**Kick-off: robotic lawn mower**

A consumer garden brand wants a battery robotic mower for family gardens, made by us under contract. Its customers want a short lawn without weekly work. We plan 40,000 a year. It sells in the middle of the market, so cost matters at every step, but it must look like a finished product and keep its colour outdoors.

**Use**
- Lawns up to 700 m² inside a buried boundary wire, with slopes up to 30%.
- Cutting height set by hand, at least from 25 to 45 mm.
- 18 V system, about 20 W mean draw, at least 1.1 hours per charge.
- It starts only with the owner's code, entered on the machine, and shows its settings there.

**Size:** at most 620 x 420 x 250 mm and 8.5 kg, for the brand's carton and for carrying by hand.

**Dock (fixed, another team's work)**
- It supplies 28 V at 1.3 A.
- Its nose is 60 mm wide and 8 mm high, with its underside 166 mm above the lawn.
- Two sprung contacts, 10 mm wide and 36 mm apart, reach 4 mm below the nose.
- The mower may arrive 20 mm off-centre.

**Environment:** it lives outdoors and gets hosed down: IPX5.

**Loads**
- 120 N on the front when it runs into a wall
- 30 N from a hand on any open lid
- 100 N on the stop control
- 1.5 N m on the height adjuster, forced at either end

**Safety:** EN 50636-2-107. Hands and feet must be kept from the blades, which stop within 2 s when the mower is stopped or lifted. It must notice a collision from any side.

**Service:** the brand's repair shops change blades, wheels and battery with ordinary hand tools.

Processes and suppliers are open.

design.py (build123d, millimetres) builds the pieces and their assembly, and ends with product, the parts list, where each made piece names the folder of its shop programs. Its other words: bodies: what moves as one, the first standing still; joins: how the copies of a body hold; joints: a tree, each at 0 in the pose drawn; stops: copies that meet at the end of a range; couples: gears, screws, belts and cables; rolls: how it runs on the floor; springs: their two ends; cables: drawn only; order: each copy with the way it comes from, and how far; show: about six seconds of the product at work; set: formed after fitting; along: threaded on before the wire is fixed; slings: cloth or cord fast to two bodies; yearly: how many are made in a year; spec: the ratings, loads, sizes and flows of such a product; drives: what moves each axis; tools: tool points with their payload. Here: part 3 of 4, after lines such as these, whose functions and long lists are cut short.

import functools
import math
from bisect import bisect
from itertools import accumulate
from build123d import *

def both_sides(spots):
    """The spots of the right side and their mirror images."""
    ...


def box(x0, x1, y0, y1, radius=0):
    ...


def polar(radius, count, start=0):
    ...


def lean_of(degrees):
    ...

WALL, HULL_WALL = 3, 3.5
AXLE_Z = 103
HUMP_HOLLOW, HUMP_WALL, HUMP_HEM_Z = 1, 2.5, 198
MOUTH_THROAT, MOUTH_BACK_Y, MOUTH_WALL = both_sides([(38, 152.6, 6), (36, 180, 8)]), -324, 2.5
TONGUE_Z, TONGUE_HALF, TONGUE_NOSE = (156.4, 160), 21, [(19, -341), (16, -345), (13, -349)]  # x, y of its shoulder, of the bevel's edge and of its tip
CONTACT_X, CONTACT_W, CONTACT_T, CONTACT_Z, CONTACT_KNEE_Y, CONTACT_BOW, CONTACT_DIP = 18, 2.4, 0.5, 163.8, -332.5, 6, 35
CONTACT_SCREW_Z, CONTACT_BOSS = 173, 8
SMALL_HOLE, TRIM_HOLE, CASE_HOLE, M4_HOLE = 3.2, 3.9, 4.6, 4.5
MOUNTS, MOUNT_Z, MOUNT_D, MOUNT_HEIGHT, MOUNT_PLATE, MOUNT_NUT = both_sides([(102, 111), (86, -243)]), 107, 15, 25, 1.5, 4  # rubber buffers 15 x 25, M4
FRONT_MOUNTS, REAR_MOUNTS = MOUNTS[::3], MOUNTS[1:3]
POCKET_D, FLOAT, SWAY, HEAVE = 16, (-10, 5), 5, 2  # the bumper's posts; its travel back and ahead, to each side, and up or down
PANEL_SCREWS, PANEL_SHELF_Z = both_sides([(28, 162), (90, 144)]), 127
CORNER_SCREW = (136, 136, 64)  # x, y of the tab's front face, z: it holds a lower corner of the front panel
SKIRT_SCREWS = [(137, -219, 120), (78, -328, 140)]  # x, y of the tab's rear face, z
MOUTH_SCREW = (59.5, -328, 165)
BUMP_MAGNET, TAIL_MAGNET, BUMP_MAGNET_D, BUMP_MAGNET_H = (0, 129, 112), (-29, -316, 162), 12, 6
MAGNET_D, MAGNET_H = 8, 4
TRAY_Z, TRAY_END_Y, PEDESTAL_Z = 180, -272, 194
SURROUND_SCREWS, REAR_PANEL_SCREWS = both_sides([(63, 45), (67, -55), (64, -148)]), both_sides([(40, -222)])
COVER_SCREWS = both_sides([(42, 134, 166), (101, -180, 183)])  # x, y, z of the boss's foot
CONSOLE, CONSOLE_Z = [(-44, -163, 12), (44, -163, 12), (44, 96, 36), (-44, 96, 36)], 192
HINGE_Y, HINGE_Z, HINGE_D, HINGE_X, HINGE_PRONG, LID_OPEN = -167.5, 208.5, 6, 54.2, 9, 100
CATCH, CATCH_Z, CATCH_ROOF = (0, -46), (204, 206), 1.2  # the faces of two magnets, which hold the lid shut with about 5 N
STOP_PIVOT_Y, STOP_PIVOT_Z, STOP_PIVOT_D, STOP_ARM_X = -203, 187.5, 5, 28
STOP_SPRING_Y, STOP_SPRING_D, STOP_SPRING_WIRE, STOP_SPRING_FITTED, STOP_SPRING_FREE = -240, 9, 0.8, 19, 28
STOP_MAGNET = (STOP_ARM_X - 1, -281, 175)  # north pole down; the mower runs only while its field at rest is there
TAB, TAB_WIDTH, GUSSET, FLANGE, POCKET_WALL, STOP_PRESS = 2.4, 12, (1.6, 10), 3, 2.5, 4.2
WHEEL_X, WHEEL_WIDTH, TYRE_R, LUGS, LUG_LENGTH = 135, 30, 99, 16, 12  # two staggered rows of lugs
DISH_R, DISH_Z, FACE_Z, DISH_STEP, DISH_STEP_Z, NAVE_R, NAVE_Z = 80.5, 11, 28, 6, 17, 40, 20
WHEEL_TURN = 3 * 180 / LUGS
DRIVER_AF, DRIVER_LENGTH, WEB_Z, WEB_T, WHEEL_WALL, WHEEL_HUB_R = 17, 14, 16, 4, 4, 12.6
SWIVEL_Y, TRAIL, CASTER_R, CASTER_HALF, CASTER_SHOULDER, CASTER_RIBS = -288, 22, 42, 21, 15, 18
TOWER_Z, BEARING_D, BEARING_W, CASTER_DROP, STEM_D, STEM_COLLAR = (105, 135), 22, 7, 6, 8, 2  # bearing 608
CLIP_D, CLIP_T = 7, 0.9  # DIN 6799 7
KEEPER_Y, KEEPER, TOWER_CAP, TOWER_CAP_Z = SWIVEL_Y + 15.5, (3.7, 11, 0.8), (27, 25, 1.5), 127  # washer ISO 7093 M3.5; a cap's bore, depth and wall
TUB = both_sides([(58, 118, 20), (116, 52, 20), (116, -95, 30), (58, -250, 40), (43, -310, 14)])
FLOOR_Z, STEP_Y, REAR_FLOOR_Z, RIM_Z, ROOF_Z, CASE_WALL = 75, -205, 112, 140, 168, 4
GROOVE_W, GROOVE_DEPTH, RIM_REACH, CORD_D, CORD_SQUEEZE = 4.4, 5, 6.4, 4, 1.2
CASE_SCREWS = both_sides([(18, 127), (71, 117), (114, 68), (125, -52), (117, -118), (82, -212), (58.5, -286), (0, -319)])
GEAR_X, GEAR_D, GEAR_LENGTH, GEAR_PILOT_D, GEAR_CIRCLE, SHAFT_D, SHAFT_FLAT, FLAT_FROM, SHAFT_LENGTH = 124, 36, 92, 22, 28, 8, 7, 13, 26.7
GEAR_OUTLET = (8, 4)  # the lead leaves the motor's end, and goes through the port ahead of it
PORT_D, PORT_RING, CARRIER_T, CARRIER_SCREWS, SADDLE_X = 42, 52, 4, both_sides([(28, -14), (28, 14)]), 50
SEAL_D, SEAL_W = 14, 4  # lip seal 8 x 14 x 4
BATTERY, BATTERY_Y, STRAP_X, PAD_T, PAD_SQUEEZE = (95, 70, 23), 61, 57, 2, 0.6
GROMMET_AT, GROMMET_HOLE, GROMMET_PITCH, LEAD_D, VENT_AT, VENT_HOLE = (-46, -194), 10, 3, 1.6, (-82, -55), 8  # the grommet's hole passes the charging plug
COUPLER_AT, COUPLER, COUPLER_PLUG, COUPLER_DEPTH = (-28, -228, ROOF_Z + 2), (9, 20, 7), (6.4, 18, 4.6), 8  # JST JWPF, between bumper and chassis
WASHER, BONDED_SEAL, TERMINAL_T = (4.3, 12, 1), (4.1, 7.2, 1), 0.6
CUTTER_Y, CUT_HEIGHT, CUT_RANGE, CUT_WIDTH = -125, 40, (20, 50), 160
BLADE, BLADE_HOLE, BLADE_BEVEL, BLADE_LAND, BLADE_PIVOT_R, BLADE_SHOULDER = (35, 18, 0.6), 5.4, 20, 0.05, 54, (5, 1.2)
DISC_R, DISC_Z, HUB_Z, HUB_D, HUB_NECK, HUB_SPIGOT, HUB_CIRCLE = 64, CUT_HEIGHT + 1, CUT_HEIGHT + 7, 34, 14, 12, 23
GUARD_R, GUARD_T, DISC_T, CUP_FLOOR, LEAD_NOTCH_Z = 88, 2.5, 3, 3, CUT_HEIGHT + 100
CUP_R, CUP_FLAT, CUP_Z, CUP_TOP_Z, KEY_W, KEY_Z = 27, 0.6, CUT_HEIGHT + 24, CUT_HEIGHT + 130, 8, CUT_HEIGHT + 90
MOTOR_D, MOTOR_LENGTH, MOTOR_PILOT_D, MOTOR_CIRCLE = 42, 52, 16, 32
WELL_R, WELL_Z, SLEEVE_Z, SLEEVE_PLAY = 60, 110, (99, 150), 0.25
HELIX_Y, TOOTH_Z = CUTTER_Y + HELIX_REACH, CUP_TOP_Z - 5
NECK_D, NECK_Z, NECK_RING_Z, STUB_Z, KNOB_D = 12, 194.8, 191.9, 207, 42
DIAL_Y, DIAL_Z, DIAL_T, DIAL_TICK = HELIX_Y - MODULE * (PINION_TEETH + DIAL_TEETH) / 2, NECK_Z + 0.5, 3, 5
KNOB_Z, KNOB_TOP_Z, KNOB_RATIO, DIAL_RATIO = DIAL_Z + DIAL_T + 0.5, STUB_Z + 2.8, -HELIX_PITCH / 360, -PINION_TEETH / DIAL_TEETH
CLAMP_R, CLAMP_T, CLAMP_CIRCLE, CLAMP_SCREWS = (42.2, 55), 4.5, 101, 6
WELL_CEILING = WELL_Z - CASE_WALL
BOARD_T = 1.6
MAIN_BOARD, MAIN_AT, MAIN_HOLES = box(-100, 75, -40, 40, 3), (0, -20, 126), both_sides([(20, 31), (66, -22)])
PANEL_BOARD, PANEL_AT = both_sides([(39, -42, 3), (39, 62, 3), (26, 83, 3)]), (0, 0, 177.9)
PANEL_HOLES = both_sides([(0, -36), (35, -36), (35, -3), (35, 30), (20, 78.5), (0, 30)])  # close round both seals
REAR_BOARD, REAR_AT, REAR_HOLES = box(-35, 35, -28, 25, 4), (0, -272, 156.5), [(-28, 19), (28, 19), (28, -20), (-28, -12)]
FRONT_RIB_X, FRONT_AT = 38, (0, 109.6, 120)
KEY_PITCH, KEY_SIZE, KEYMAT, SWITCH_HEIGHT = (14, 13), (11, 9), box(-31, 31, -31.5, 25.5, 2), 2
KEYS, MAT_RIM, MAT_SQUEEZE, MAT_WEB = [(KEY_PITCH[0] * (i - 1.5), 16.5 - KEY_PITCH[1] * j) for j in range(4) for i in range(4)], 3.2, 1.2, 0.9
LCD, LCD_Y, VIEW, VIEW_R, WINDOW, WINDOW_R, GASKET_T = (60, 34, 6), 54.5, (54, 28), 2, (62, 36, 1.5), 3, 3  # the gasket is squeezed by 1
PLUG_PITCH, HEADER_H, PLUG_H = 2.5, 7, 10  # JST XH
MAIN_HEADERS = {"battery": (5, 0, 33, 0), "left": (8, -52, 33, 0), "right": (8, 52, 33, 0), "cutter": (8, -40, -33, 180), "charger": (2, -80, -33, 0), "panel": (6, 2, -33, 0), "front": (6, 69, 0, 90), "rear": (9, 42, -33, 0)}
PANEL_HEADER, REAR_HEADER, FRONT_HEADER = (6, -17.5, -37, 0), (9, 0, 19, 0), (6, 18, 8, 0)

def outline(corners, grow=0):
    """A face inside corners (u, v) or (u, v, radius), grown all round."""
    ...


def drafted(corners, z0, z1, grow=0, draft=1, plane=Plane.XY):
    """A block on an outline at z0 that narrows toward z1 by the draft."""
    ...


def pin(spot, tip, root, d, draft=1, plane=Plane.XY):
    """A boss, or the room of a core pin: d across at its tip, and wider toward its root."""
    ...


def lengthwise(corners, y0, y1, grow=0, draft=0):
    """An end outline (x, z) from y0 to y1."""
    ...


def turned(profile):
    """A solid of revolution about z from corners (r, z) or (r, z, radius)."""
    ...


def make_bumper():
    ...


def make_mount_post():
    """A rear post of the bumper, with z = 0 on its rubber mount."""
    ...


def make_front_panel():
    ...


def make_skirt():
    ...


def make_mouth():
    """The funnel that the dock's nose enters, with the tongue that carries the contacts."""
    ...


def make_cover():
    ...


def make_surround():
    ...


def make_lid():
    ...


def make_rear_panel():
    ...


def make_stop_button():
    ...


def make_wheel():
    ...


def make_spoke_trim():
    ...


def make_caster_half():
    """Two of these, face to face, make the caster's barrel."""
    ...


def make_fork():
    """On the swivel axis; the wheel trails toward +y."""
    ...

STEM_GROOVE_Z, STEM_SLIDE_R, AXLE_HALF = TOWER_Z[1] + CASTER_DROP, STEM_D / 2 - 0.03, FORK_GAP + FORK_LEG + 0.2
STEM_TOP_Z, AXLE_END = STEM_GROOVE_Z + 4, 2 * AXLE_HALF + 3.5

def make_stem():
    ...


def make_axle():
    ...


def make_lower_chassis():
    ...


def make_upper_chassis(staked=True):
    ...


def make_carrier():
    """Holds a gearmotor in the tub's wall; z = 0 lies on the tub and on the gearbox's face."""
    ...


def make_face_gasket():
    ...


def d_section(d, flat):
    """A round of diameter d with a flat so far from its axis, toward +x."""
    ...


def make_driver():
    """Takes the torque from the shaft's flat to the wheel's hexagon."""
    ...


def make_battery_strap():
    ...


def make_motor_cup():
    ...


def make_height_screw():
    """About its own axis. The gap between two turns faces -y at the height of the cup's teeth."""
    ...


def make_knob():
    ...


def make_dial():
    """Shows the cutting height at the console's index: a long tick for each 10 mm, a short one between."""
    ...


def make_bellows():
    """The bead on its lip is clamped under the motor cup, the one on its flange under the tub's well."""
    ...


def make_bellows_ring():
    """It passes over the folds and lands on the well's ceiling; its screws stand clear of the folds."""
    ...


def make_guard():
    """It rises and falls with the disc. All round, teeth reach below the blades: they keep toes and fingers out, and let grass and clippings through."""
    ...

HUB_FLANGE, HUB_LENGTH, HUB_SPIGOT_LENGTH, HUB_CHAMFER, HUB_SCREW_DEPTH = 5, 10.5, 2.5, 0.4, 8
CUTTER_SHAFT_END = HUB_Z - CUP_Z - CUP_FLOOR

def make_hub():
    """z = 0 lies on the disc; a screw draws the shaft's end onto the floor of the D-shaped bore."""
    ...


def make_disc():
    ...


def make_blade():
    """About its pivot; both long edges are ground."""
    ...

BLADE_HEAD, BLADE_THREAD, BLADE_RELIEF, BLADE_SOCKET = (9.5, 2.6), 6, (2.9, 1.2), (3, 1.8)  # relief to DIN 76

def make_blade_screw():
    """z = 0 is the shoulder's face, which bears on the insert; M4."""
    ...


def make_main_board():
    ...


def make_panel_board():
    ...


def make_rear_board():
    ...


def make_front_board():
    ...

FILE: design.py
def make_keymat():
    """z = 0 lies on the board. Its rim is squeezed against the console, its web lies close under the key holes on posts, and a plunger under each key reaches its switch."""
    key, ceiling = box(-KEY_SIZE[0] / 2, KEY_SIZE[0] / 2, -KEY_SIZE[1] / 2, KEY_SIZE[1] / 2, 2), CONSOLE_Z - WALL - PANEL_AT[2] - BOARD_T
    web = ceiling - 0.2
    with BuildPart() as mat:
        add(drafted(KEYMAT, 0, ceiling + MAT_SQUEEZE, 0, 0))
        add([drafted(KEYMAT, z0, z1, -MAT_RIM, 0) for z0, z1 in ((-1, web - MAT_WEB), (web, web + 5))], mode=Mode.SUBTRACT)
        add([Pos(*spot) * drafted(key, web - 0.5, ceiling + WALL + 2) for spot in KEYS])
        add([pin(spot, SWITCH_HEIGHT + 0.2, web - 0.5, 4) for spot in KEYS])
        add([pin((x + KEY_PITCH[0] / 2, y - KEY_PITCH[1] / 2), 0, web - 0.5, 2.4) for x, y in KEYS if x < KEYS[-1][0] and y > KEYS[-1][1]])
    return mat.part


def make_window():
    """Its flange lies on the display's frame, and its pane is flush with the console, so that no rain stands on it."""
    pane, wall, top = box(-VIEW[0] / 2, VIEW[0] / 2, -VIEW[1] / 2, VIEW[1] / 2, VIEW_R), WINDOW[2], CONSOLE_Z - PANEL_AT[2] - BOARD_T - LCD[2]
    with BuildPart() as window:
        add([make_block(WINDOW, WINDOW_R), drafted(pane, wall - 0.5, top, -0.1)])
        add(drafted(pane, -1, top - wall, -0.1 - wall), mode=Mode.SUBTRACT)
        fillet(window.edges().filter_by_position(Axis.Z, top - wall - 0.1, top - wall + 0.1), 0.4)
    return window.part


def make_gasket():
    with BuildPart() as gasket:
        with BuildSketch():
            RectangleRounded(*WINDOW[:2], WINDOW_R)
            RectangleRounded(*VIEW, VIEW_R, mode=Mode.SUBTRACT)
        extrude(amount=GASKET_T)
    return gasket.part


CONTACT_R, CONTACT_EAR = 1.5, 3.5
CONTACT_NOSE = (CONTACT_Z - TONGUE_Z[1] - 0.3) / math.sin(math.radians(CONTACT_DIP))
CONTACT_BLANK = both_sides([(CONTACT_W / 2, -20), (CONTACT_W / 2, -CONTACT_EAR - 2), (CONTACT_EAR, -CONTACT_EAR), (CONTACT_EAR, CONTACT_EAR)])  # x, z


def make_contact():
    """The origin is on its screw, on the face that lies on the boss; the narrow strip runs toward -y and bows down to the tongue's edge."""
    t, drop = CONTACT_T, CONTACT_Z - CONTACT_SCREW_Z
    knee = CONTACT_KNEE_Y - MOUTH_BACK_Y - CONTACT_BOSS
    nose = Vector(-math.cos(math.radians(CONTACT_DIP)), -math.sin(math.radians(CONTACT_DIP))) * CONTACT_NOSE
    shift = t * lean_of(CONTACT_DIP / 2)
    up = Vector(nose.Y, -nose.X).normalized() * t
    with BuildPart() as contact:
        with BuildSketch(Plane.YZ):
            add(outline([(0, CONTACT_EAR), (0, drop + t, CONTACT_R), (knee - shift, drop + t, CONTACT_BOW + t), (knee + nose.X + up.X, drop + nose.Y + up.Y), (knee + nose.X, drop + nose.Y), (knee, drop, CONTACT_BOW), (t, drop, CONTACT_R + t), (t, CONTACT_EAR)]))
        extrude(amount=CONTACT_EAR, both=True)
        add(lengthwise(CONTACT_BLANK, 5, -40), mode=Mode.INTERSECT)
        add(pin((0, 0), -2, 2, SMALL_HOLE, 0, Plane.XZ), mode=Mode.SUBTRACT)
    return contact.part


def make_stop_spring():
    with BuildPart() as spring:
        Cylinder(STOP_SPRING_D / 2, STOP_SPRING_FITTED, align=(Align.CENTER, Align.CENTER, Align.MIN))
        Hole(STOP_SPRING_D / 2 - STOP_SPRING_WIRE)
    return spring.part


# ---- Bought parts
def ring(inner, outer, z0, z1):
    return turned([(inner / 2, z0), (outer / 2, z0), (outer / 2, z1), (inner / 2, z1)])


def socket(solid, across_flats, top, depth):
    with BuildPart() as screw:
        add(solid)
        with BuildSketch(Plane.XY.offset(top)):
            RegularPolygon(across_flats / 2, 6, major_radius=False)
        extrude(amount=-depth, mode=Mode.SUBTRACT)
    return screw.part


def make_tapping_screw(d, length):
    return socket(turned([(0, -length), (0.1 * d, -length), (d / 2, 0.8 * d - length), (d / 2, 0), (0.95 * d, 0), (0.95 * d, 0.48 * d), (0.62 * d, 0.83 * d), (0, 0.83 * d)]), 0.7 * d, 0.83 * d, 0.45 * d)


def make_button_screw(length):
    return socket(turned([(0, -length), (1.55, -length), (2, 0.48 - length), (2, 0), (3.8, 0), (3.8, 0.4), (3, 1.5, 3), (1.55, 2.2), (0, 2.2)]), 2.5, 2.2, 1.3)


def make_cap_screw(length):
    return socket(turned([(0, -length), (1.2, -length), (1.5, 0.3 - length), (1.5, 0), (2.75, 0), (2.75, 3), (0, 3)]), 2.5, 3, 1.5)


def make_clip():
    with BuildPart() as clip:
        with BuildSketch():
            Circle(7)
            Circle(CLIP_D / 2, mode=Mode.SUBTRACT)
            Polygon((0, -2.9), (8, -3.2), (8, 3.2), (0, 2.9), align=None, mode=Mode.SUBTRACT)
        extrude(amount=CLIP_T)
    return clip.part


def make_o_ring(bore, cord):
    return Solid.make_torus((bore + cord) / 2, cord / 2)


def make_magnet(d, height):
    return turned([(0, 0), (d / 2, 0, 0.2), (d / 2, height, 0.2), (0, height)])


def make_mount_plate():
    """An end plate of a rubber buffer, with its closed, tapped bush."""
    r = MOUNT_D / 2 - 0.3
    return turned([(2, 0), (r, 0), (r, MOUNT_PLATE), (3.1, MOUNT_PLATE), (3.1, MOUNT_NUT + 1), (0, MOUNT_NUT + 1), (0, MOUNT_NUT), (2, MOUNT_NUT)])


def make_body_mount():
    end = [(0, MOUNT_NUT + 1), (3.1, MOUNT_NUT + 1), (3.1, MOUNT_PLATE), (MOUNT_D / 2, MOUNT_PLATE)]
    return turned(end + [(r, MOUNT_HEIGHT - z) for r, z in reversed(end)])


def make_lip_seal():
    return turned([(SHAFT_D / 2 - 0.1, 0), (SHAFT_D / 2 + 0.8, 0), (SHAFT_D / 2 + 0.8, 3), (SEAL_D / 2 - 1, 3), (SEAL_D / 2 - 1, 0), (SEAL_D / 2, 0), (SEAL_D / 2, SEAL_W), (SHAFT_D / 2 + 0.4, SEAL_W), (SHAFT_D / 2 - 0.1, 1)])


def make_gearmotor_case():
    r = GEAR_D / 2
    with BuildPart() as case:
        add(turned([(0, -GEAR_LENGTH), (r, -GEAR_LENGTH, 2), (r, -44), (r - 1, -44), (r - 1, -42), (r, -42), (r, 0, 0.5), (GEAR_PILOT_D / 2, 0), (GEAR_PILOT_D / 2, 2), (SHAFT_D / 2 + 0.02, 2), (SHAFT_D / 2 + 0.02, -16), (0, -16)]))
        add(pin((0, 0), -GEAR_LENGTH - GEAR_OUTLET[1], 1 - GEAR_LENGTH, GEAR_OUTLET[0], 0))
        add([pin(spot, -7, 1, 3, 0) for spot in polar(GEAR_CIRCLE / 2, 4, 45)], mode=Mode.SUBTRACT)
    return case.part


def make_gearmotor_shaft():
    with BuildPart() as shaft:
        add(pin((0, 0), -16, FLAT_FROM, SHAFT_D, 0))
        with BuildSketch(Plane.XY.offset(FLAT_FROM)):
            add(d_section(SHAFT_D, SHAFT_FLAT - SHAFT_D / 2))
        extrude(amount=SHAFT_LENGTH - FLAT_FROM)
        add(pin((0, 0), SHAFT_LENGTH - 11, SHAFT_LENGTH + 1, 4, 0), mode=Mode.SUBTRACT)
    return shaft.part


def make_cutter_motor_case():
    """Its face is at z = 0 and looks down."""
    r = MOTOR_D / 2
    with BuildPart() as case:
        add(turned([(SHAFT_D / 2 + 0.02, MOTOR_LENGTH), (SHAFT_D / 2 + 0.02, -1.5), (MOTOR_PILOT_D / 2, -1.5), (MOTOR_PILOT_D / 2, 0), (r, 0, 0.5), (r, MOTOR_LENGTH, 2)]))
        add([pin(spot, -1, 8, 4, 0) for spot in polar(MOTOR_CIRCLE / 2, 3, 90)], mode=Mode.SUBTRACT)
    return case.part


def make_cutter_motor_shaft():
    """Its lower end has a flat and an M4 hole."""
    flat_z = CUTTER_SHAFT_END + HUB_LENGTH + 0.5
    with BuildPart() as shaft:
        add(pin((0, 0), flat_z, MOTOR_LENGTH, SHAFT_D, 0))
        with BuildSketch(Plane.XY.offset(CUTTER_SHAFT_END)):
            add(d_section(SHAFT_D, SHAFT_FLAT - SHAFT_D / 2))
        extrude(amount=flat_z - CUTTER_SHAFT_END)
        chamfer(shaft.edges().group_by(Axis.Z)[0], HUB_CHAMFER)
        add(pin((0, 0), CUTTER_SHAFT_END - 1, CUTTER_SHAFT_END + HUB_SCREW_DEPTH, 4, 0), mode=Mode.SUBTRACT)
    return shaft.part


def make_spacer():
    return ring(STEM_D + 0.3, 11, 0, TOWER_Z[1] - TOWER_Z[0] - 2 * BEARING_W)


def make_cord_seal():
    path = outline(TUB, GROOVE_W / 2).outer_wire()
    return Solid.sweep(Face(Wire.make_circle(CORD_D / 2, Plane(path @ 0, z_dir=path % 0))), path)


def make_block(size, radius):
    with BuildPart() as block:
        with BuildSketch():
            RectangleRounded(size[0], size[1], radius)
        extrude(amount=size[2])
    return block.part


def make_grommet():
    """It comes on the charging leads, which are threaded before they are crimped."""
    r = GROMMET_HOLE / 2 + 0.15
    with BuildPart() as grommet:
        add(turned([(0, 1.5), (r + 1.5, 1.5, 1), (r + 1.5, 0), (r, 0), (r, -CASE_WALL), (r + 0.6, -CASE_WALL), (r + 0.6, -CASE_WALL - 0.5), (r - 0.6, -CASE_WALL - 2.5), (0, -CASE_WALL - 2.5)]))
        with GridLocations(GROMMET_PITCH, 0, 2, 1):
            Hole(LEAD_D / 2)
    return grommet.part


def make_vent():
    """A capped membrane on a hollow, barbed stem."""
    r = VENT_HOLE / 2
    return turned([(0, 3), (7, 3, 1), (7, 0), (r, 0), (r, -CASE_WALL), (r + 0.3, -CASE_WALL), (r - 0.4, -CASE_WALL - 3), (r - 1.2, -CASE_WALL - 3), (r - 1.2, 1), (0, 1)])


def make_washer(size):
    return ring(*size[:2], 0, size[2])


def make_tower_cap():
    bore, depth, wall = TOWER_CAP
    return turned([(bore / 2, 0), (bore / 2 + wall, 0), (bore / 2 + wall, depth + wall, 2.5), (0, depth + wall), (0, depth), (bore / 2, depth, 1)])


def make_insert():
    return ring(4, 5, -6, 0)


def make_inner_ring():
    return ring(STEM_D, 12.5, 0, BEARING_W)


def make_outer_ring():
    """With its balls and its two sunk seals."""
    r, w = BEARING_D / 2, BEARING_W
    return turned([(6.3, 0.3), (9.5, 0.3), (9.5, 0), (r, 0, 0.3), (r, w, 0.3), (9.5, w), (9.5, w - 0.3), (6.3, w - 0.3)])


def make_ring_terminal():
    """Its eye lies on z = 0, its barrel points to +x."""
    with BuildPart() as terminal:
        with BuildSketch():
            Circle(2.8)
            with Locations((3.5, 0)):
                Rectangle(5, 3)
            Circle(SMALL_HOLE / 2, mode=Mode.SUBTRACT)
        extrude(amount=TERMINAL_T)
        add(pin((0, 1.7), 4.5, 9, 3.4, 0, Plane.YZ) - pin((0, 1.7), 4, 10, 2.2, 0, Plane.YZ))
    return terminal.part


def plug_outline(poles):
    half = (poles - 1) * PLUG_PITCH / 2 + 1.6
    return [(-half, -2), (half, -2), (half, 1.2), (half - 0.8, 2), (-half, 2)]  # the cut corner is its key


def make_header(poles):
    half = (poles - 1) * PLUG_PITCH / 2 + 2.45
    return drafted(box(-half, half, -2.85, 2.85), 0, HEADER_H, 0, 0) - drafted(plug_outline(poles), 2, HEADER_H + 1, 0, 0)


def make_plug(poles):
    return drafted(plug_outline(poles), 2, PLUG_H, 0.02, 0)


def coupler_nose(y0, y1, grow=0):
    half, low, high = COUPLER_PLUG[0] / 2, (COUPLER[2] - COUPLER_PLUG[2]) / 2, (COUPLER[2] + COUPLER_PLUG[2]) / 2
    return lengthwise([(-half, low), (half, low), (half, high - 1), (half - 1, high), (-half, high)], y0, y1, grow)  # the cut corner is its key


def make_charging_socket():
    """It lies on z = 0 and opens toward -y."""
    return make_block(COUPLER, 0.5) - coupler_nose(-COUPLER[1], COUPLER_DEPTH - COUPLER[1] / 2)


def make_charging_plug():
    tip = COUPLER_DEPTH - COUPLER[1] / 2
    return coupler_nose(tip - COUPLER_PLUG[1], tip, 0.02)


# ---- Where the pieces sit
UP, DOWN, AHEAD, BACK, LEFT, RIGHT = (0, 0, 1), (0, 0, -1), (0, 1, 0), (0, -1, 0), (-1, 0, 0), (1, 0, 0)
SIDES = (-1, 1)  # left, right
CASTER_Y, BATTERY_Z = SWIVEL_Y + TRAIL, FLOOR_Z + CASE_WALL
STRAP_Z = BATTERY_Z + BATTERY[2] + PAD_T - PAD_SQUEEZE
CONTACTS = both_sides([(CONTACT_X, MOUTH_BACK_Y + CONTACT_BOSS, CONTACT_SCREW_Z)])
BLADE_PIVOTS = [(x, CUTTER_Y + y, DISC_Z) for x, y in polar(BLADE_PIVOT_R, 3, 90)]
MOTOR_SCREWS = [(x, CUTTER_Y + y, CUP_Z - GUARD_T) for x, y in polar(MOTOR_CIRCLE / 2, 3, 90)]
BEARING_Z = (TOWER_Z[0], TOWER_Z[1] - BEARING_W)


def facing(at, up=UP, x_dir=None):
    return Location(Plane(at, x_dir=x_dir, z_dir=up))


def on_gear(side):
    return facing((side * GEAR_X, 0, AXLE_Z), (side, 0, 0), AHEAD)


def on_axle(side, z=0):
    return facing((side * (WHEEL_X + z), 0, AXLE_Z), (side, 0, 0), Vector(DOWN).rotate(Axis.X, -WHEEL_TURN))


def on_caster(side):
    return facing((0, CASTER_Y, CASTER_R), (side, 0, 0), AHEAD)


def on_cutter(z=0, up=UP):
    return facing((0, CUTTER_Y, z), up, RIGHT)


def on_board(board, header, below=False):
    _, x, y, angle = header
    return board * Pos(x, y, 0 if below else BOARD_T) * Rot(180 * below, 0, angle)


SOCKETS = {name: (header[0], on_board(Pos(MAIN_AT), header)) for name, header in MAIN_HEADERS.items()} | {
    "panel board": (PANEL_HEADER[0], on_board(Pos(PANEL_AT), PANEL_HEADER, below=True)),
    "front board": (FRONT_HEADER[0], on_board(facing(FRONT_AT, BACK, RIGHT), FRONT_HEADER)),
    "rear board": (REAR_HEADER[0], on_board(Pos(REAR_AT), REAR_HEADER, below=True)),
}


def sockets(poles, piece):
    return [place * piece for count, place in SOCKETS.values() if count == poles]


if __name__ == "__main__":
    case_screw, trim_screw, small_screw = make_tapping_screw(4.2, 16), make_tapping_screw(3.5, 13), make_tapping_screw(2.9, 9.5)
    short_screw, long_screw, cap_screw = make_button_screw(8), make_button_screw(12), make_cap_screw(10)
    wheel, trim, driver, carrier, caster_half = make_wheel(), make_spoke_trim(), make_driver(), make_carrier(), make_caster_half()
    gearmotor, gear_shaft, lip_seal, magnet, clip = make_gearmotor_case(), make_gearmotor_shaft(), make_lip_seal(), make_magnet(MAGNET_D, MAGNET_H), make_clip()
    blade, blade_screw, contact, terminal, mount = make_blade(), make_blade_screw(), make_contact(), make_ring_terminal(), make_body_mount()
    mount_plate, mount_post, mount_screw, bump_magnet = make_mount_plate(), make_mount_post(), make_button_screw(6), make_magnet(BUMP_MAGNET_D, BUMP_MAGNET_H)
    assembly = Compound(children=[
        Location() * make_lower_chassis(),  # Lower chassis-1
        Pos(0, 0, RIM_Z - GROOVE_DEPTH + CORD_D / 2) * make_cord_seal(),  # Cord seal-1
        Location() * make_upper_chassis(),  # Upper chassis-1
        *[Pos(x, y, RIM_Z + FLANGE) * case_screw for x, y in CASE_SCREWS],  # Case screw
        Pos(*GROMMET_AT, ROOF_Z) * make_grommet(),  # Grommet-1
        Pos(*VENT_AT, ROOF_Z) * make_vent(),  # Vent-1
        Pos(COUPLER_AT) * make_charging_socket(),  # Charging socket-1
        Pos(COUPLER_AT) * make_charging_plug(),  # Charging plug-1
        # drives
        *[on_gear(side) * carrier for side in SIDES],  # Motor carrier
        *[on_gear(side) * Pos(0, 0, 0.5) * make_o_ring(44, 2) for side in SIDES],  # Carrier O-ring
        *[on_gear(side) * Pos(0, 0, CARRIER_T) * lip_seal for side in SIDES],  # Wheel seal
        *[on_gear(side) * make_face_gasket() for side in SIDES],  # Gearbox gasket
        *[on_gear(side) * gearmotor for side in SIDES],  # Gearmotor
        *[on_axle(side, GEAR_X - WHEEL_X) * gear_shaft for side in SIDES],  # Gearmotor shaft
        *[on_gear(side) * Pos(x, y, CARRIER_T) * cap_screw for side in SIDES for x, y in polar(GEAR_CIRCLE / 2, 4, 45)],  # Gearbox screw
        *[on_gear(side) * Pos(x, y, CARRIER_T) * trim_screw for side in SIDES for x, y in CARRIER_SCREWS],  # Carrier screw
        *[on_axle(side, WEB_Z - DRIVER_LENGTH) * driver for side in SIDES],  # Wheel driver
        *[on_axle(side) * wheel for side in SIDES],  # Drive wheel
        *[on_axle(side, FACE_Z) * trim for side in SIDES],  # Spoke trim
        *[on_axle(side, WEB_Z + WEB_T) * make_washer(WASHER) for side in SIDES],  # Wheel washer
        *[on_axle(side, WEB_Z + WEB_T + WASHER[2]) * long_screw for side in SIDES],  # Wheel screw
        # caster
        *[Pos(0, SWIVEL_Y, z) * make_outer_ring() for z in BEARING_Z],  # Bearing outer ring
        *[Pos(0, SWIVEL_Y, z) * make_inner_ring() for z in BEARING_Z],  # Bearing inner ring
        Pos(0, SWIVEL_Y, TOWER_Z[0] + BEARING_W) * make_spacer(),  # Bearing spacer-1
        facing((0, KEEPER_Y, TOWER_Z[0]), DOWN) * make_washer(KEEPER),  # Bearing washer-1
        facing((0, KEEPER_Y, TOWER_Z[0] - KEEPER[2]), DOWN) * trim_screw,  # Bearing screw-1
        Pos(0, SWIVEL_Y, TOWER_CAP_Z) * make_tower_cap(),  # Tower cap-1
        Pos(0, SWIVEL_Y) * make_fork(),  # Caster fork-1
        Pos(0, SWIVEL_Y) * make_stem(),  # Caster stem-1
        Pos(0, SWIVEL_Y, STEM_GROOVE_Z) * clip,  # Stem clip-1
        Pos(0, SWIVEL_Y, STEM_TOP_Z) * magnet,  # Lift magnet-1
        *[on_caster(side) * caster_half for side in SIDES],  # Caster half
        on_caster(1) * Pos(0, 0, -AXLE_HALF) * make_axle(),  # Caster axle-1
        on_caster(1) * Pos(0, 0, AXLE_HALF) * clip,  # Axle clip-1
        # cutter
        on_cutter() * make_motor_cup(),  # Motor cup-1
        on_cutter(CUP_Z + CUP_FLOOR) * make_cutter_motor_case(),  # Cutter motor-1
        on_cutter(CUP_Z + CUP_FLOOR) * make_cutter_motor_shaft(),  # Cutter motor shaft-1
        on_cutter() * make_bellows(),  # Bellows-1
        on_cutter() * make_bellows_ring(),  # Bellows ring-1
        *[facing((x, CUTTER_Y + y, WELL_CEILING - CLAMP_T), DOWN) * trim_screw for x, y in polar(CLAMP_CIRCLE / 2, CLAMP_SCREWS)],  # Bellows screw
        on_cutter() * make_guard(),  # Disc guard-1
        on_cutter(CUP_Z - 1, DOWN) * lip_seal,  # Cutter seal-1
        *[facing(at, DOWN) * make_washer(BONDED_SEAL) for at in MOTOR_SCREWS],  # Motor screw seal
        *[facing(at, DOWN) * Pos(0, 0, BONDED_SEAL[2]) * long_screw for at in MOTOR_SCREWS],  # Motor screw
        on_cutter(HUB_Z) * make_hub(),  # Disc hub-1
        on_cutter(HUB_Z - HUB_SPIGOT_LENGTH, DOWN) * short_screw,  # Hub screw-1
        on_cutter() * make_disc(),  # Cutting disc-1
        *[facing((x, CUTTER_Y + y, HUB_Z - DISC_T), DOWN) * short_screw for x, y in polar(HUB_CIRCLE / 2, 3, 30)],  # Disc screw
        *[facing(at, DOWN) * make_insert() for at in BLADE_PIVOTS],  # Blade insert
        *[Pos(at) * Pos(0, 0, -BLADE_SHOULDER[1]) * Rot(0, 0, 90 + 120 * k) * blade for k, at in enumerate(BLADE_PIVOTS)],  # Blade
        *[facing(at, DOWN) * blade_screw for at in BLADE_PIVOTS],  # Blade screw
        Pos(0, HELIX_Y) * make_height_screw(),  # Height screw-1
        Pos(0, HELIX_Y, NECK_RING_Z) * make_o_ring(9, 2),  # Neck O-ring-1
        Pos(0, HELIX_Y) * make_knob(),  # Height knob-1
        Pos(0, HELIX_Y, KNOB_TOP_Z) * trim_screw,  # Knob screw-1
        Pos(0, DIAL_Y) * make_dial(),  # Height dial-1
        Pos(0, DIAL_Y, DIAL_Z + DIAL_T + 0.2) * make_washer(KEEPER),  # Dial washer-1
        Pos(0, DIAL_Y, DIAL_Z + DIAL_T + 0.2 + KEEPER[2]) * trim_screw,  # Dial screw-1
        # electrics
        Pos(0, BATTERY_Y, BATTERY_Z) * make_block(BATTERY, 6),  # Battery-1
        Pos(0, BATTERY_Y, STRAP_Z - PAD_T) * make_block((80, 16, PAD_T), 1),  # Foam pad-1
        Pos(0, BATTERY_Y, STRAP_Z) * make_battery_strap(),  # Battery strap-1
        *[Pos(side * STRAP_X, BATTERY_Y, STRAP_Z + FLANGE) * trim_screw for side in SIDES],  # Strap screw
        Pos(MAIN_AT) * make_main_board(),  # Main board-1
        *[Pos(MAIN_AT) * Pos(x, y, BOARD_T) * small_screw for x, y in MAIN_HOLES],  # Main board screw
        Pos(REAR_AT) * make_rear_board(),  # Rear board-1
        *[Pos(REAR_AT) * Pos(x, y, BOARD_T) * small_screw for x, y in REAR_HOLES],  # Rear board screw
        facing(FRONT_AT, BACK, RIGHT) * make_front_board(),  # Front board-1
        Pos(PANEL_AT) * make_panel_board(),  # Panel board-1
        *[Pos(PANEL_AT) * facing((x, y, 0), DOWN) * small_screw for x, y in PANEL_HOLES],  # Panel board screw
        Pos(PANEL_AT) * Pos(0, 0, BOARD_T) * make_keymat(),  # Keymat-1
        Pos(PANEL_AT) * Pos(0, LCD_Y, BOARD_T) * make_block(LCD, 1),  # Display-1
        Pos(PANEL_AT) * Pos(0, LCD_Y, BOARD_T + LCD[2]) * make_window(),  # Window-1
        Pos(PANEL_AT) * Pos(0, LCD_Y, BOARD_T + LCD[2] + WINDOW[2]) * make_gasket(),  # Window gasket-1
        *sockets(2, make_header(2)),  # Socket 2-way
        *sockets(5, make_header(5)),  # Socket 5-way
        *sockets(6, make_header(6)),  # Socket 6-way
        *sockets(8, make_header(8)),  # Socket 8-way
        *sockets(9, make_header(9)),  # Socket 9-way
        *sockets(2, make_plug(2)),  # Plug 2-way
        *sockets(5, make_plug(5)),  # Plug 5-way
        *sockets(6, make_plug(6)),  # Plug 6-way
        *sockets(8, make_plug(8)),  # Plug 8-way
        *sockets(9, make_plug(9)),  # Plug 9-way
        # bumper body
        *[Pos(x, y, MOUNT_Z) * mount for x, y in MOUNTS],  # Body mount
        *[Pos(x, y, MOUNT_Z) * mount_plate for x, y in MOUNTS],  # Mount foot
        *[facing((x, y, MOUNT_Z + MOUNT_HEIGHT), DOWN) * mount_plate for x, y in MOUNTS],  # Mount head
        *[facing((x, y, MOUNT_Z - POCKET_WALL), DOWN) * mount_screw for x, y in MOUNTS],  # Mount screw
        *[Pos(x, y, MOUNT_Z + MOUNT_HEIGHT + POCKET_WALL) * mount_screw for x, y in MOUNTS],  # Bumper screw
        Location() * make_bumper(),  # Bumper-1
        *[facing((x, y, MOUNT_Z + MOUNT_HEIGHT), UP, (x, 0, 0)) * mount_post for x, y in REAR_MOUNTS],  # Mount post
        Location() * make_front_panel(),  # Front panel-1
        *[facing((x, y, PANEL_SHELF_Z - FLANGE), DOWN) * trim_screw for x, y in PANEL_SCREWS],  # Front panel screw
        *[facing((x, y - TAB, z), BACK) * trim_screw for x, y, z in both_sides([CORNER_SCREW])],  # Corner screw
        facing(BUMP_MAGNET, AHEAD) * bump_magnet,  # Bump magnet-1
        facing(TAIL_MAGNET, BACK) * bump_magnet,  # Bump magnet-2
        Location() * make_skirt(),  # Rear skirt-1
        *[facing((x, y + TAB, z), AHEAD) * trim_screw for x, y, z in both_sides(SKIRT_SCREWS)],  # Skirt screw
        Location() * make_mouth(),  # Charging mouth-1
        *[facing((x, y + TAB, z), AHEAD) * trim_screw for x, y, z in both_sides([MOUTH_SCREW])],  # Mouth screw
        *[Pos(at) * contact for at in CONTACTS],  # Charging contact
        *[Pos(at) * facing((0, CONTACT_T, 0), AHEAD, LEFT) * terminal for at in CONTACTS],  # Ring terminal
        *[Pos(at) * facing((0, CONTACT_T + TERMINAL_T, 0), AHEAD) * small_screw for at in CONTACTS],  # Contact screw
        # top cover
        Location() * make_cover(),  # Top cover-1
        *[facing((x, y, z - FLANGE), DOWN) * case_screw for x, y, z in COVER_SCREWS],  # Cover screw
        Location() * make_surround(),  # Surround-1
        Location() * make_rear_panel(),  # Rear panel-1
        *[facing((x, y, PEDESTAL_Z - HUMP_WALL), DOWN) * trim_screw for x, y in SURROUND_SCREWS + REAR_PANEL_SCREWS],  # Surround screw
        Location() * make_lid(),  # Lid-1
        facing((*CATCH, CATCH_Z[0]), DOWN) * magnet,  # Catch magnet-1
        Pos(*CATCH, CATCH_Z[1]) * magnet,  # Catch magnet-2
        Location() * make_stop_button(),  # Stop button-1
        Pos(STOP_MAGNET) * magnet,  # Stop magnet-1
        Pos(0, STOP_SPRING_Y, TRAY_Z) * make_stop_spring(),  # Stop spring-1
    ])


def made(folder, material, finish):
    return {"folder": folder, "material": material, "finish": finish}


def bought(name, material, finish, grams, threads=None):
    return {"bought": name, "material": material, "finish": finish, "grams": grams} | ({"threads": threads} if threads else {})


def thread(d, pitch, spot, z0, z1, male=False):
    return {"male": male, "d": d, "pitch": pitch, "from": [*spot, z0], "to": [*spot, z1]}


def copies(name, count, first=1):
    return [f"{name}-{k}" for k in range(first, first + count)]


def socket_copy(kind, name):
    poles = SOCKETS[name][0]
    return f"{kind} {poles}-way-{[key for key, (count, _) in SOCKETS.items() if count == poles].index(name) + 1}"


def at_plug(name, sense):
    """A cable's end at the back of a plug; sense 1 leaves it, -1 enters it."""
    plane = Plane(SOCKETS[name][1] * Pos(0, 0, PLUG_H))
    return ["chassis", list(plane.origin), list(plane.z_dir * sense)]


def put(names, way=UP, travel=30):
    return {"put": [names] if isinstance(names, str) else names, "from": list(way), "travel": travel}


def hinge(name, on, moves, at, axis, **more):
    return {"name": name, "type": "hinge", "on": on, "moves": moves, "at": list(at), "axis": list(axis), **more}


def slide(name, on, moves, at, axis, low, high, **more):
    return {"name": name, "type": "slide", "on": on, "moves": moves, "at": list(at), "axis": list(axis), "range": [low, high], **more}


def drive_steps(k, out):
    inward = [-v for v in out]
    return [
        {"group": f"drive {k}", "steps": [
            put(f"Motor carrier-{k}"), put(f"Gearbox gasket-{k}", inward), put([f"Gearmotor-{k}", f"Gearmotor shaft-{k}"], inward, 50), put(copies("Gearbox screw", 4, 4 * k - 3), out),
            put(f"Wheel seal-{k}", out), put(f"Carrier O-ring-{k}", inward, 100),
        ]},
        put(f"@drive {k}", out, 110), put(copies("Carrier screw", 4, 4 * k - 3), out),
    ]


def wheel_steps(k, out):
    return [put(f"Wheel driver-{k}", out), put(f"Drive wheel-{k}", out, 40), put(f"Spoke trim-{k}", out), put(f"Wheel washer-{k}", out), put(f"Wheel screw-{k}", out)]


def contact_lead(contact, side):
    """From a contact to the charging plug, with a bight for the bumper's travel."""
    (x, y, z), (plug_x, plug_y, plug_z), offset = contact, COUPLER_AT, side * GROMMET_PITCH / 2
    end = plug_y - COUPLER[1] / 2 + COUPLER_DEPTH - COUPLER_PLUG[1]
    start = [["bumper", [x - 9, y + CONTACT_T + 1.7, z], LEFT]] + [["bumper", [x - 20, y + 12, z], [-0.6, 1, 0]]] * (side > 0)
    return {"d": LEAD_D, "finish": "red plastic" if side > 0 else "black plastic", "through": start + [
        ["bumper", [offset - 32, -302 + offset, z], [-0.6, 1, 0]], ["chassis", [offset - 34, -288, z], [1, 1, 0]], ["chassis", [offset - 12, -274, z], AHEAD],
        ["chassis", [plug_x + offset, end - 6, z], [-0.3, 1, 0]], ["chassis", [plug_x + offset, end, plug_z + COUPLER[2] / 2], AHEAD],
    ]}


def charging_lead(side):
    """From the charging socket through the grommet to the main board; with its loop, the hood can lie beside the tub."""
    (x, y, z), (hole_x, hole_y), (_, (plug_x, plug_y, plug_z), _), offset = COUPLER_AT, GROMMET_AT, at_plug("charger", -1), side * GROMMET_PITCH / 2
    hole_x += offset
    return {"d": LEAD_D, "finish": "red plastic" if side > 0 else "black plastic", "through": [
        ["chassis", [x + offset, y + COUPLER[1] / 2, z + COUPLER[2] / 2], AHEAD], ["chassis", [hole_x, hole_y - 6, ROOF_Z + 7.5], AHEAD],
        ["chassis", [hole_x, hole_y, ROOF_Z + 1.5], DOWN], ["chassis", [hole_x, hole_y, ROOF_Z - 8], DOWN], ["chassis", [offset - 72, -168, 146], [-0.4, 1, 0]], ["chassis", [offset - 102, -90, 146], AHEAD],
        ["chassis", [offset - 102, -16, 148], AHEAD], ["chassis", [-91, -5 - offset, 148], RIGHT], ["chassis", [plug_x - offset, plug_y + 12, plug_z + 12], BACK], ["chassis", [plug_x - offset * 0.8, plug_y, plug_z], DOWN],
    ]}

def motor_lead(name, side):
    _, (x, y, z), _ = end = at_plug(name, -1)
    outlet = GEAR_X - GEAR_LENGTH - GEAR_OUTLET[1]
    return {"d": 4.5, "finish": "black plastic", "through": [
        ["chassis", [side * outlet, 0, AXLE_Z], [-side, 0, 0]], ["chassis", [side * 9, 14, AXLE_Z + 7], [0, 1, 0.3]], ["chassis", [side * 26, 34, 120], [side, 0.5, 0.4]],
        ["chassis", [x - side * 3, y + 30, z], [side * 0.3, 0, 1]], ["chassis", [x, y + 15, z + 15], BACK], end,
    ]}


GREY, DARK, BLACK = "#5c5c5e plastic", "#2e2e30 plastic", "black plastic"
GEARMOTOR = "brushless planetary gear motor 36 mm, 18 V 15 W, 99.5:1, 2.45 N m at 35 rpm, with Hall sensors"
CUTTER_MOTOR = "brushless motor 42 mm, 18 V 30 W, 2900 rpm, with Hall sensors and two ball bearings"
RAISE, LOWER = CUT_RANGE[1] - CUT_HEIGHT, CUT_RANGE[0] - CUT_HEIGHT
HOOD_LEADS = ("panel", "charger")  # they are plugged in while the hood lies beside the tub
BUFFER = "rubber buffer mount 15 x 25 M4, two tapped holes"

product = {
    "name": "Robotic lawn mower",
    "yearly": 40000,
    "pieces": {
        "Lower chassis": made("lower_chassis", "PP-GF30", BLACK),
        "Upper chassis": made("upper_chassis", "PP-GF30", BLACK) | {"set": True},
        "Bumper": made("bumper", "ASA", GREY),
        "Mount post": made("mount_post", "ASA", GREY),
        "Front panel": made("front_panel", "ASA", GREY),
        "Rear skirt": made("skirt", "ASA", GREY),
        "Charging mouth": made("mouth", "ASA", BLACK),
        "Top cover": made("cover", "ASA", "#ff7a1e plastic"),
        "Surround": made("surround", "ASA", GREY),
        "Lid": made("lid", "ASA", GREY),
        "Rear panel": made("rear_panel", "ASA", GREY),
        "Stop button": made("stop_button", "ASA", "#e02810 plastic"),
        "Stop spring": made("stop_spring", "stainless steel 304", "stainless steel"),
        "Drive wheel": made("wheel", "PP-GF30", DARK),
        "Spoke trim": made("spoke_trim", "PP", "#c8c8cc plastic"),
        "Wheel driver": made("driver", "sintered stainless steel", "stainless steel"),
        "Motor carrier": made("carrier", "PA6-GF30", BLACK),
        "Gearbox gasket": made("face_gasket", "rubber NBR", "black rubber"),
        "Caster half": made("caster_half", "PA6", DARK),
        "Caster fork": made("fork", "PA6-GF30", BLACK),
        "Caster stem": made("stem", "stainless steel 304", "stainless steel"),
        "Caster axle": made("axle", "stainless steel 304", "stainless steel"),
        "Motor cup": made("motor_cup", "PA6-GF30", BLACK),
        "Height screw": made("height_screw", "acetal (POM)", "white plastic"),
        "Height knob": made("knob", "ASA", "#ff7a1e plastic"),
        "Height dial": made("dial", "PA6", "white plastic"),
        "Bellows": made("bellows", "rubber EPDM", "black rubber"),
        "Bellows ring": made("bellows_ring", "PA6-GF30", BLACK),
        "Disc guard": made("guard", "PP-GF30", BLACK),
        "Disc hub": made("hub", "sintered stainless steel", "stainless steel") | {"threads": [thread(4, 0.7, spot, 0, HUB_FLANGE) for spot in polar(HUB_CIRCLE / 2, 3, 30)]},
        "Cutting disc": made("disc", "PA6-GF30", BLACK),
        "Blade": made("blade", "stainless steel 420", "stainless steel"),
        "Blade screw": made("blade_screw", "bolt steel 23MnB4", "zinc steel") | {"threads": [thread(4, 0.7, (0, 0), -BLADE_RELIEF[1], -BLADE_THREAD, male=True)]},
        "Battery strap": made("battery_strap", "ABS", BLACK),
        "Main board": made("main_board", "FR4", "green"),
        "Panel board": made("panel_board", "FR4", "green"),
        "Front board": made("front_board", "FR4", "green"),
        "Rear board": made("rear_board", "FR4", "green"),
        "Keymat": made("keymat", "silicone", "grey rubber"),
        "Window": made("window", "PC", "clear"),
        "Window gasket": made("gasket", "foam", "black rubber"),
        "Charging contact": made("contact", "phosphor bronze", "gold"),
        "Gearmotor": bought(GEARMOTOR, "steel", "steel", 440, [thread(3, 0.5, spot, 0, -7) for spot in polar(GEAR_CIRCLE / 2, 4, 45)]),
        "Gearmotor shaft": bought(GEARMOTOR, "steel", "steel", 20, [thread(4, 0.7, (0, 0), SHAFT_LENGTH, SHAFT_LENGTH - 11)]),
        "Cutter motor": bought(CUTTER_MOTOR, "steel", "steel", 345, [thread(4, 0.7, spot, 0, 8) for spot in polar(MOTOR_CIRCLE / 2, 3, 90)]),
        "Cutter motor shaft": bought(CUTTER_MOTOR, "steel", "steel", 25, [thread(4, 0.7, (0, 0), CUTTER_SHAFT_END, CUTTER_SHAFT_END + HUB_SCREW_DEPTH)]),
        "Battery": bought("lithium-ion battery pack 18 V 2.1 Ah, five 18650 cells, with protection board and thermistor", "ABS", "blue plastic", 300),
        "Foam pad": bought("self-adhesive foam pad 80 x 16 x 2", "foam", "black rubber", 0.3),
        "Display": bought("graphic LCD module 128 x 64, 3.3 V, with LED backlight", "glass", "#9aa88c plastic", 18),
        "Cord seal": bought("foam EPDM sealing cord 4 mm", "foam", "black rubber", 8),
        "Grommet": bought("rubber grommet for a 10 mm hole, two leads of 1.6 mm", "rubber EPDM", "black rubber", 0.9),
        "Charging socket": bought("JST JWPF sealed tab housing, 2 poles, 3 A", "PBT-GF30", "white plastic", 1),
        "Charging plug": bought("JST JWPF sealed receptacle housing, 2 poles, 3 A", "PBT-GF30", "white plastic", 0.7),
        "Body mount": bought(BUFFER, "rubber NR", "black rubber", 4.4),
        **{name: bought(BUFFER, "steel", "zinc steel", 2.3, [thread(4, 0.7, (0, 0), 0, MOUNT_NUT)]) for name in ("Mount foot", "Mount head")},
        "Vent": bought("snap-in pressure vent with PTFE membrane, for an 8 mm hole", "TPE", BLACK, 0.6),
        "Bearing spacer": bought("spacer sleeve 8.3 x 11 x 16", "steel", "zinc steel", 5),
        "Ring terminal": bought("crimp ring terminal M3, bare, 0.5-1.5 mm2", "copper", "tin", 0.3),
        "Tower cap": bought("push-on end cap 27 x 25, EPDM", "rubber EPDM", "black rubber", 5),
        "Motor screw seal": bought("bonded seal M4, 4.1 x 7.2 x 1, nitrile", "stainless steel 304", "stainless steel", 0.2),
        **{name: bought("large washer ISO7093 M3.5", "stainless steel 304", "stainless steel", 0.5) for name in ("Bearing washer", "Dial washer")},
        "Wheel washer": bought("large washer ISO7093 M4", "stainless steel 304", "stainless steel", 0.8),
        **{name: bought("rotary shaft seal 8 x 14 x 4, NBR", "rubber NBR", "black rubber", 1) for name in ("Wheel seal", "Cutter seal")},
        **{f"Socket {poles}-way": bought(f"JST XH board header, {poles} poles, 3 A", "PA6", "white plastic", 0.1 * poles) for poles in (2, 5, 6, 8, 9)},
        **{f"Plug {poles}-way": bought(f"JST XH crimp plug, {poles} poles, 3 A", "PA6", "white plastic", 0.1 * poles) for poles in (2, 5, 6, 8, 9)},
        # Screws with a metric thread, the blade screws too, have a locking patch
        **{name: {"bought": size, "material": "stainless steel 304", "finish": "stainless steel"} for size, names in {
            "TAPPING 4.2x16": ["Case screw", "Cover screw"],
            "TAPPING 3.5x13": ["Carrier screw", "Bearing screw", "Bellows screw", "Knob screw", "Dial screw", "Strap screw", "Front panel screw", "Corner screw", "Skirt screw", "Mouth screw", "Surround screw"],
            "TAPPING 2.9x9.5": ["Main board screw", "Rear board screw", "Panel board screw", "Contact screw"],
            "ISO7380 M4x6": ["Mount screw", "Bumper screw"],
            "ISO7380 M4x8": ["Disc screw", "Hub screw"],
            "ISO7380 M4x12": ["Wheel screw", "Motor screw"],
            "ISO4762 M3x10": ["Gearbox screw"],
            "DIN6799 7": ["Stem clip", "Axle clip"],
        }.items() for name in names},
        **{name: {"bought": size} for size, names in {
            "INSERT M4x6": ["Blade insert"],
            "BEARING 608-2RS": ["Bearing outer ring", "Bearing inner ring"],
            "MAGNET 8x4": ["Lift magnet", "Stop magnet", "Catch magnet"],
            "MAGNET 12x6": ["Bump magnet"],
            "ORING 44x2": ["Carrier O-ring"],
            "ORING 9x2": ["Neck O-ring"],
        }.items() for name in names},
    },
    "bodies": {
        "chassis": ["Lower chassis-1"],
        **{body: [f"{name}-{k}" for name in ("Gearmotor shaft", "Wheel driver", "Drive wheel", "Spoke trim", "Wheel washer", "Wheel screw")] for k, body in ((1, "left wheel"), (2, "right wheel"))},
        "swivel rings": [*copies("Bearing inner ring", 2), "Bearing spacer-1"],
        "fork": ["Caster fork-1", "Caster stem-1", "Stem clip-1", "Lift magnet-1", "Caster axle-1", "Axle clip-1"],
        "caster": copies("Caster half", 2),
        "cup": ["Motor cup-1", "Cutter motor-1", "Disc guard-1", "Cutter seal-1", *copies("Motor screw seal", 3), *copies("Motor screw", 3)],
        "disc": ["Cutter motor shaft-1", "Disc hub-1", "Hub screw-1", "Cutting disc-1", *copies("Disc screw", 3), *copies("Blade insert", 3), *copies("Blade screw", 3)],
        **{f"blade {k}": [f"Blade-{k}"] for k in (1, 2, 3)},
        "knob": ["Height screw-1", "Neck O-ring-1", "Height knob-1", "Knob screw-1"],
        "dial": ["Height dial-1"],
        "mounts": copies("Body mount", 4),
        "bumper": [
            "Bumper-1", *copies("Mount post", 2), "Front panel-1", "Rear skirt-1", "Charging mouth-1", *copies("Bump magnet", 2), *copies("Mount head", 4), *copies("Bumper screw", 4), *copies("Front panel screw", 4), *copies("Skirt screw", 4),
            *copies("Corner screw", 2), *copies("Mouth screw", 2), *copies("Charging contact", 2), *copies("Ring terminal", 2), *copies("Contact screw", 2),
        ],
        "lid": ["Lid-1", "Catch magnet-2"],
        "button": ["Stop button-1", "Stop magnet-1"],
    },
    "joins": [
        *[[f"Wheel seal-{k}", f"Motor carrier-{k}", "press"] for k in (1, 2)],
        ["Cutter seal-1", "Disc guard-1", "press"],  # a seal's ribbed rubber jacket is 0.2 over the size drawn
        *[[f"Spoke trim-{k}", f"Drive wheel-{k}", "weld"] for k in (1, 2)],
        ["Caster half-1", "Caster half-2", "weld"],  # trims and caster are welded by ultrasound; the ridges that melt away aren't drawn
        *[[f"Bearing outer ring-{k}", "Lower chassis-1", "press"] for k in (1, 2)],  # their loads press them onto their shoulders, and a washer keeps the lower one in
        ["Tower cap-1", "Lower chassis-1", "press"], ["Caster stem-1", "Caster fork-1", "overmould"], ["Lift magnet-1", "Caster stem-1", "glue"],
        *[[f"Blade insert-{k}", "Cutting disc-1", "press"] for k in (1, 2, 3)],  # they are knurled and melted in
        ["Foam pad-1", "Battery strap-1", "glue"], ["Vent-1", "Upper chassis-1", "snap"],
        ["Display-1", "Panel board-1", "solder"],
        *[[socket_copy("Socket", name), "Main board-1" if name in MAIN_HEADERS else f"{name.capitalize()}-1", "solder"] for name in SOCKETS],
        *[[socket_copy("Plug", name), socket_copy("Socket", name), "press"] for name in SOCKETS],  # a plug latches behind a ramp and pulls out by hand
        ["Charging plug-1", "Charging socket-1", "press"],
        ["Bump magnet-1", "Front panel-1", "glue"], ["Bump magnet-2", "Charging mouth-1", "glue"], ["Stop magnet-1", "Stop button-1", "glue"],
        ["Upper chassis-1", "Catch magnet-1", "stake"], ["Catch magnet-2", "Lid-1", "glue"],
        *[[f"Mount post-{k}", "Bumper-1", "weld"] for k in (1, 2)],  # by ultrasound, in a shear joint whose melt isn't drawn
    ],
    "joints": [
        hinge("left drive", "chassis", "left wheel", (-WHEEL_X, 0, AXLE_Z), LEFT),
        hinge("right drive", "chassis", "right wheel", (WHEEL_X, 0, AXLE_Z), LEFT),
        hinge("caster swivel", "chassis", "swivel rings", (0, SWIVEL_Y, TOWER_Z[0]), UP),
        slide("caster drop", "swivel rings", "fork", (0, SWIVEL_Y, TOWER_Z[0]), DOWN, 0, CASTER_DROP, lifted=True, holds_by="load"),
        hinge("caster roll", "fork", "caster", (0, CASTER_Y, CASTER_R), LEFT),
        hinge("height knob", "chassis", "knob", (0, HELIX_Y, CONSOLE_Z), UP, range=[RAISE / KNOB_RATIO, LOWER / KNOB_RATIO], holds_by=["Neck O-ring-1", "Upper chassis-1"]),
        hinge("height dial", "chassis", "dial", (0, DIAL_Y, CONSOLE_Z), UP),
        slide("cutting height", "chassis", "cup", (0, CUTTER_Y, WELL_Z), UP, LOWER, RAISE),
        hinge("cutter", "cup", "disc", (0, CUTTER_Y, CUP_Z), DOWN),  # this way round, drag tightens the hub's screw
        *[hinge(f"blade pivot {k}", "disc", f"blade {k}", at, UP) for k, at in enumerate(BLADE_PIVOTS, 1)],
        slide("bumper float", "chassis", "mounts", (*MOUNTS[0], MOUNT_Z + MOUNT_PLATE), AHEAD, *FLOAT),
        slide("bumper sway", "mounts", "bumper", (*MOUNTS[0], MOUNT_Z + MOUNT_HEIGHT - MOUNT_PLATE), RIGHT, -SWAY, SWAY),
        hinge("lid", "chassis", "lid", (0, HINGE_Y, HINGE_Z), RIGHT, range=[0, LID_OPEN], holds_by="hand"),  # two magnets keep it shut; its weight keeps it open past the upright
        hinge("stop", "chassis", "button", (0, STOP_PIVOT_Y, STOP_PIVOT_Z), RIGHT, range=[0, STOP_PRESS]),
    ],
    "stops": [
        {"joint": "caster drop", "at": 0, "between": ["Caster stem-1", "Bearing inner ring-1"]},
        {"joint": "caster drop", "at": CASTER_DROP, "between": ["Stem clip-1", "Bearing inner ring-2"]},
        {"joint": "cutting height", "at": LOWER, "between": ["Motor cup-1", "Lower chassis-1"]},
        {"joint": "cutting height", "at": RAISE, "between": ["Motor cup-1", "Upper chassis-1"]},
        *[{"joint": joint, "at": at, "between": ["Bumper-1", "Lower chassis-1"]} for joint, ends in (("bumper float", FLOAT), ("bumper sway", (-SWAY, SWAY))) for at in ends],
        *[{"joint": "lid", "at": angle, "between": ["Lid-1", "Top cover-1"]} for angle in (0, LID_OPEN)],
        {"joint": "stop", "at": 0, "between": ["Stop button-1", "Rear panel-1"]},
        {"joint": "stop", "at": STOP_PRESS, "between": ["Stop button-1", "Top cover-1"]},
    ],
    "couples": [
        {"follows": "cutting height", "drive": "height knob", "ratio": KNOB_RATIO, "between": ["Motor cup-1", "Height screw-1"]},
        {"follows": "height dial", "drive": "height knob", "ratio": DIAL_RATIO, "between": ["Height dial-1", "Height screw-1"]},
    ],
    "rolls": {"along": AHEAD, "wheels": [["left drive", "Drive wheel-1"], ["right drive", "Drive wheel-2"], ["caster roll", *copies("Caster half", 2)]]},
    "drives": [
        *[{"joint": joint, "by": [f"Gearmotor-{k}", f"Gearmotor shaft-{k}"], "rated": 2.45, "peak": 5, "speed": 35 * 6} for k, joint in ((1, "left drive"), (2, "right drive"))],
        {"joint": "cutter", "by": ["Cutter motor-1", "Cutter motor shaft-1"], "rated": 0.1, "peak": 0.13, "speed": 2900 * 6},
    ],
    "tools": [{"on": "Cutting disc-1", "at": [0, CUTTER_Y, CUT_HEIGHT], "payload_kg": 0}],
    "slings": [["Bellows-1", "chassis", "cup"]],  # a rubber bellows, which folds and is never drawn taut
    "springs": [
        {"copy": "Stop spring-1", "from": ["chassis", [0, STOP_SPRING_Y, TRAY_Z]], "to": ["button", [0, STOP_SPRING_Y, TRAY_Z + STOP_SPRING_FITTED]]},
        *[{"copy": f"Body mount-{k}", "from": ["chassis", [x, y, MOUNT_Z]], "to": ["bumper", [x, y, MOUNT_Z + MOUNT_HEIGHT]]} for k, (x, y) in enumerate(MOUNTS, 1)],
    ],
    # Supply rails
    #   18 V (20.7 V full), 6 A peak, from the battery: two pins a pole and its thermistor on the battery cable, then a fuse of 6.3 A and the power switch on the main board
    #   28 V, 1.3 A, from the dock: the two contacts, the sealed plug and the charging leads, to the charger on the main board, which feeds the battery ahead of the power switch and needs no controller
    #   5 V, 0.3 A, from the step-down converter on the main board: gate buffers and the motors' Hall sensors
    #   3.3 V, 0.15 A, from a linear regulator behind it: controller, tilt sensor and the three small boards
    # Loads and inputs
    #   left and right gearmotor, 1.7 A peak each, and cutter motor, 2.6 A peak: a three-phase bridge each on the main board; phases and three Hall sensors in one 8-core cable each; braked by shorting the phases
    #   ON/OFF key: its own wire in the panel cable closes the power switch, which the controller then holds; off, bridges and rails are dead and the battery gives under 0.05 mA
    #   stop button: its magnet works two separate channels on the rear board, rear cable; a pressed button, a lost magnet or a broken wire trips a latch that cuts the high sides of all three bridges, and the controller brakes the motors until a key restarts them
    #   tail lift sensor (the magnet on the caster's stem) and rear loop coil: rear board, rear cable
    #   bump sensors (the magnets in front panel and mouth): a three-axis Hall sensor each on the front and the rear board, which reads hits from any side and the body's rise when it is lifted; front and rear cable
    #   two front loop coils: front board, front cable
    #   display, keys and radio: panel board, panel cable; tilt sensor, frost sensor and buzzer: on the main board
    "cables": [
        {"d": 4, "finish": "black plastic", "through": [["chassis", [0, BATTERY_Y - 20, BATTERY_Z + BATTERY[2]], UP], ["chassis", [0, BATTERY_Y - 20, 138], UP], ["chassis", [0, 27, 152], BACK], at_plug("battery", -1)]},
        motor_lead("left", -1), motor_lead("right", 1),
        {"d": 4.5, "finish": "black plastic", "through": [
            ["cup", [0, CUTTER_Y + 10, CUP_Z + CUP_FLOOR + MOTOR_LENGTH], UP], ["cup", [0, CUTTER_Y - CUP_R, LEAD_NOTCH_Z + 6], BACK], ["cup", [-30, CUTTER_Y - 62, LEAD_NOTCH_Z + 3], LEFT],
            ["chassis", [-66, CUTTER_Y - 10, 136], AHEAD], ["chassis", [-46, -72, 154], [0.4, 1, 0]], at_plug("cutter", -1),
        ]},
        {"d": 3.5, "finish": "grey plastic", "through": [  # with this loop, the hood can lie beside the tub
            at_plug("panel", 1), ["chassis", [16, -44, 151], [1, 0.4, 0]], ["chassis", [42, -36, 151], RIGHT], ["chassis", [58, -20, 151], AHEAD], ["chassis", [42, -4, 151], LEFT],
            ["chassis", [-54, -4, 151], LEFT], ["chassis", [-70, -20, 151], BACK], ["chassis", [-54, -36, 151], RIGHT], ["chassis", [-32, -37, 153], RIGHT], at_plug("panel board", -1),
        ]},
        {"d": 3.5, "finish": "grey plastic", "through": [at_plug("front", 1), ["chassis", [78, -5, 151], [0.4, 1, 0]], ["chassis", [70, 50, 140], [-1, 0.7, -0.2]], at_plug("front board", -1)]},
        {"d": 4, "finish": "grey plastic", "through": [at_plug("rear", 1), ["chassis", [50, -70, 152], [0.5, -1, 0]], ["chassis", [64, -140, 135], BACK], ["chassis", [4, -234, 126], [-0.3, -1, 0]], at_plug("rear board", -1)]},
        contact_lead(CONTACTS[0], 1), contact_lead(CONTACTS[1], -1), *map(charging_lead, SIDES),
    ],
    "order": [
        put("Lower chassis-1"),
        put(["Bearing outer ring-1", "Bearing inner ring-1"], DOWN), put("Bearing washer-1", DOWN), put("Bearing screw-1", DOWN),
        put("Bearing spacer-1"), put(["Bearing outer ring-2", "Bearing inner ring-2"]),
        {"group": "caster", "steps": [
            put("Caster stem-1"), put("Caster fork-1", DOWN),  # the fork comes from its mould with the stem in it
            {"group": "barrel", "steps": [put("Caster half-1"), put("Caster half-2", RIGHT)]},
            put("@barrel", DOWN, 60), put("Caster axle-1", LEFT, 65), put("Axle clip-1", BACK, 15),
        ]},
        put("@caster", DOWN, 60), put("Stem clip-1", LEFT, 12), put("Lift magnet-1"), put("Tower cap-1"),
        *drive_steps(1, LEFT), *drive_steps(2, RIGHT),
        {"group": "cutter", "steps": [put("Motor cup-1"), put(["Cutter motor-1", "Cutter motor shaft-1"], UP, 130), put("Height screw-1", AHEAD), put("Neck O-ring-1")]},
        put("@cutter", UP, 120), put("Bellows-1", DOWN, 60), put("Bellows ring-1", DOWN, 60), put(copies("Bellows screw", CLAMP_SCREWS), DOWN, 60),
        {"group": "guard", "steps": [put("Disc guard-1"), put("Cutter seal-1", DOWN)]},
        put("@guard", DOWN), put(copies("Motor screw seal", 3), DOWN), put(copies("Motor screw", 3), DOWN), put("Disc hub-1", DOWN), put("Hub screw-1", DOWN),
        put("Battery-1", UP, 70), {"group": "strap", "steps": [put("Battery strap-1"), put("Foam pad-1", DOWN)]}, put("@strap", UP, 50), put(copies("Strap screw", 2)),
        {"group": "main board", "steps": [put("Main board-1"), put([socket_copy("Socket", name) for name in MAIN_HEADERS])]},
        put("@main board", UP, 40), put(copies("Main board screw", len(MAIN_HOLES))), put([socket_copy("Plug", name) for name in MAIN_HEADERS if name not in HOOD_LEADS]),
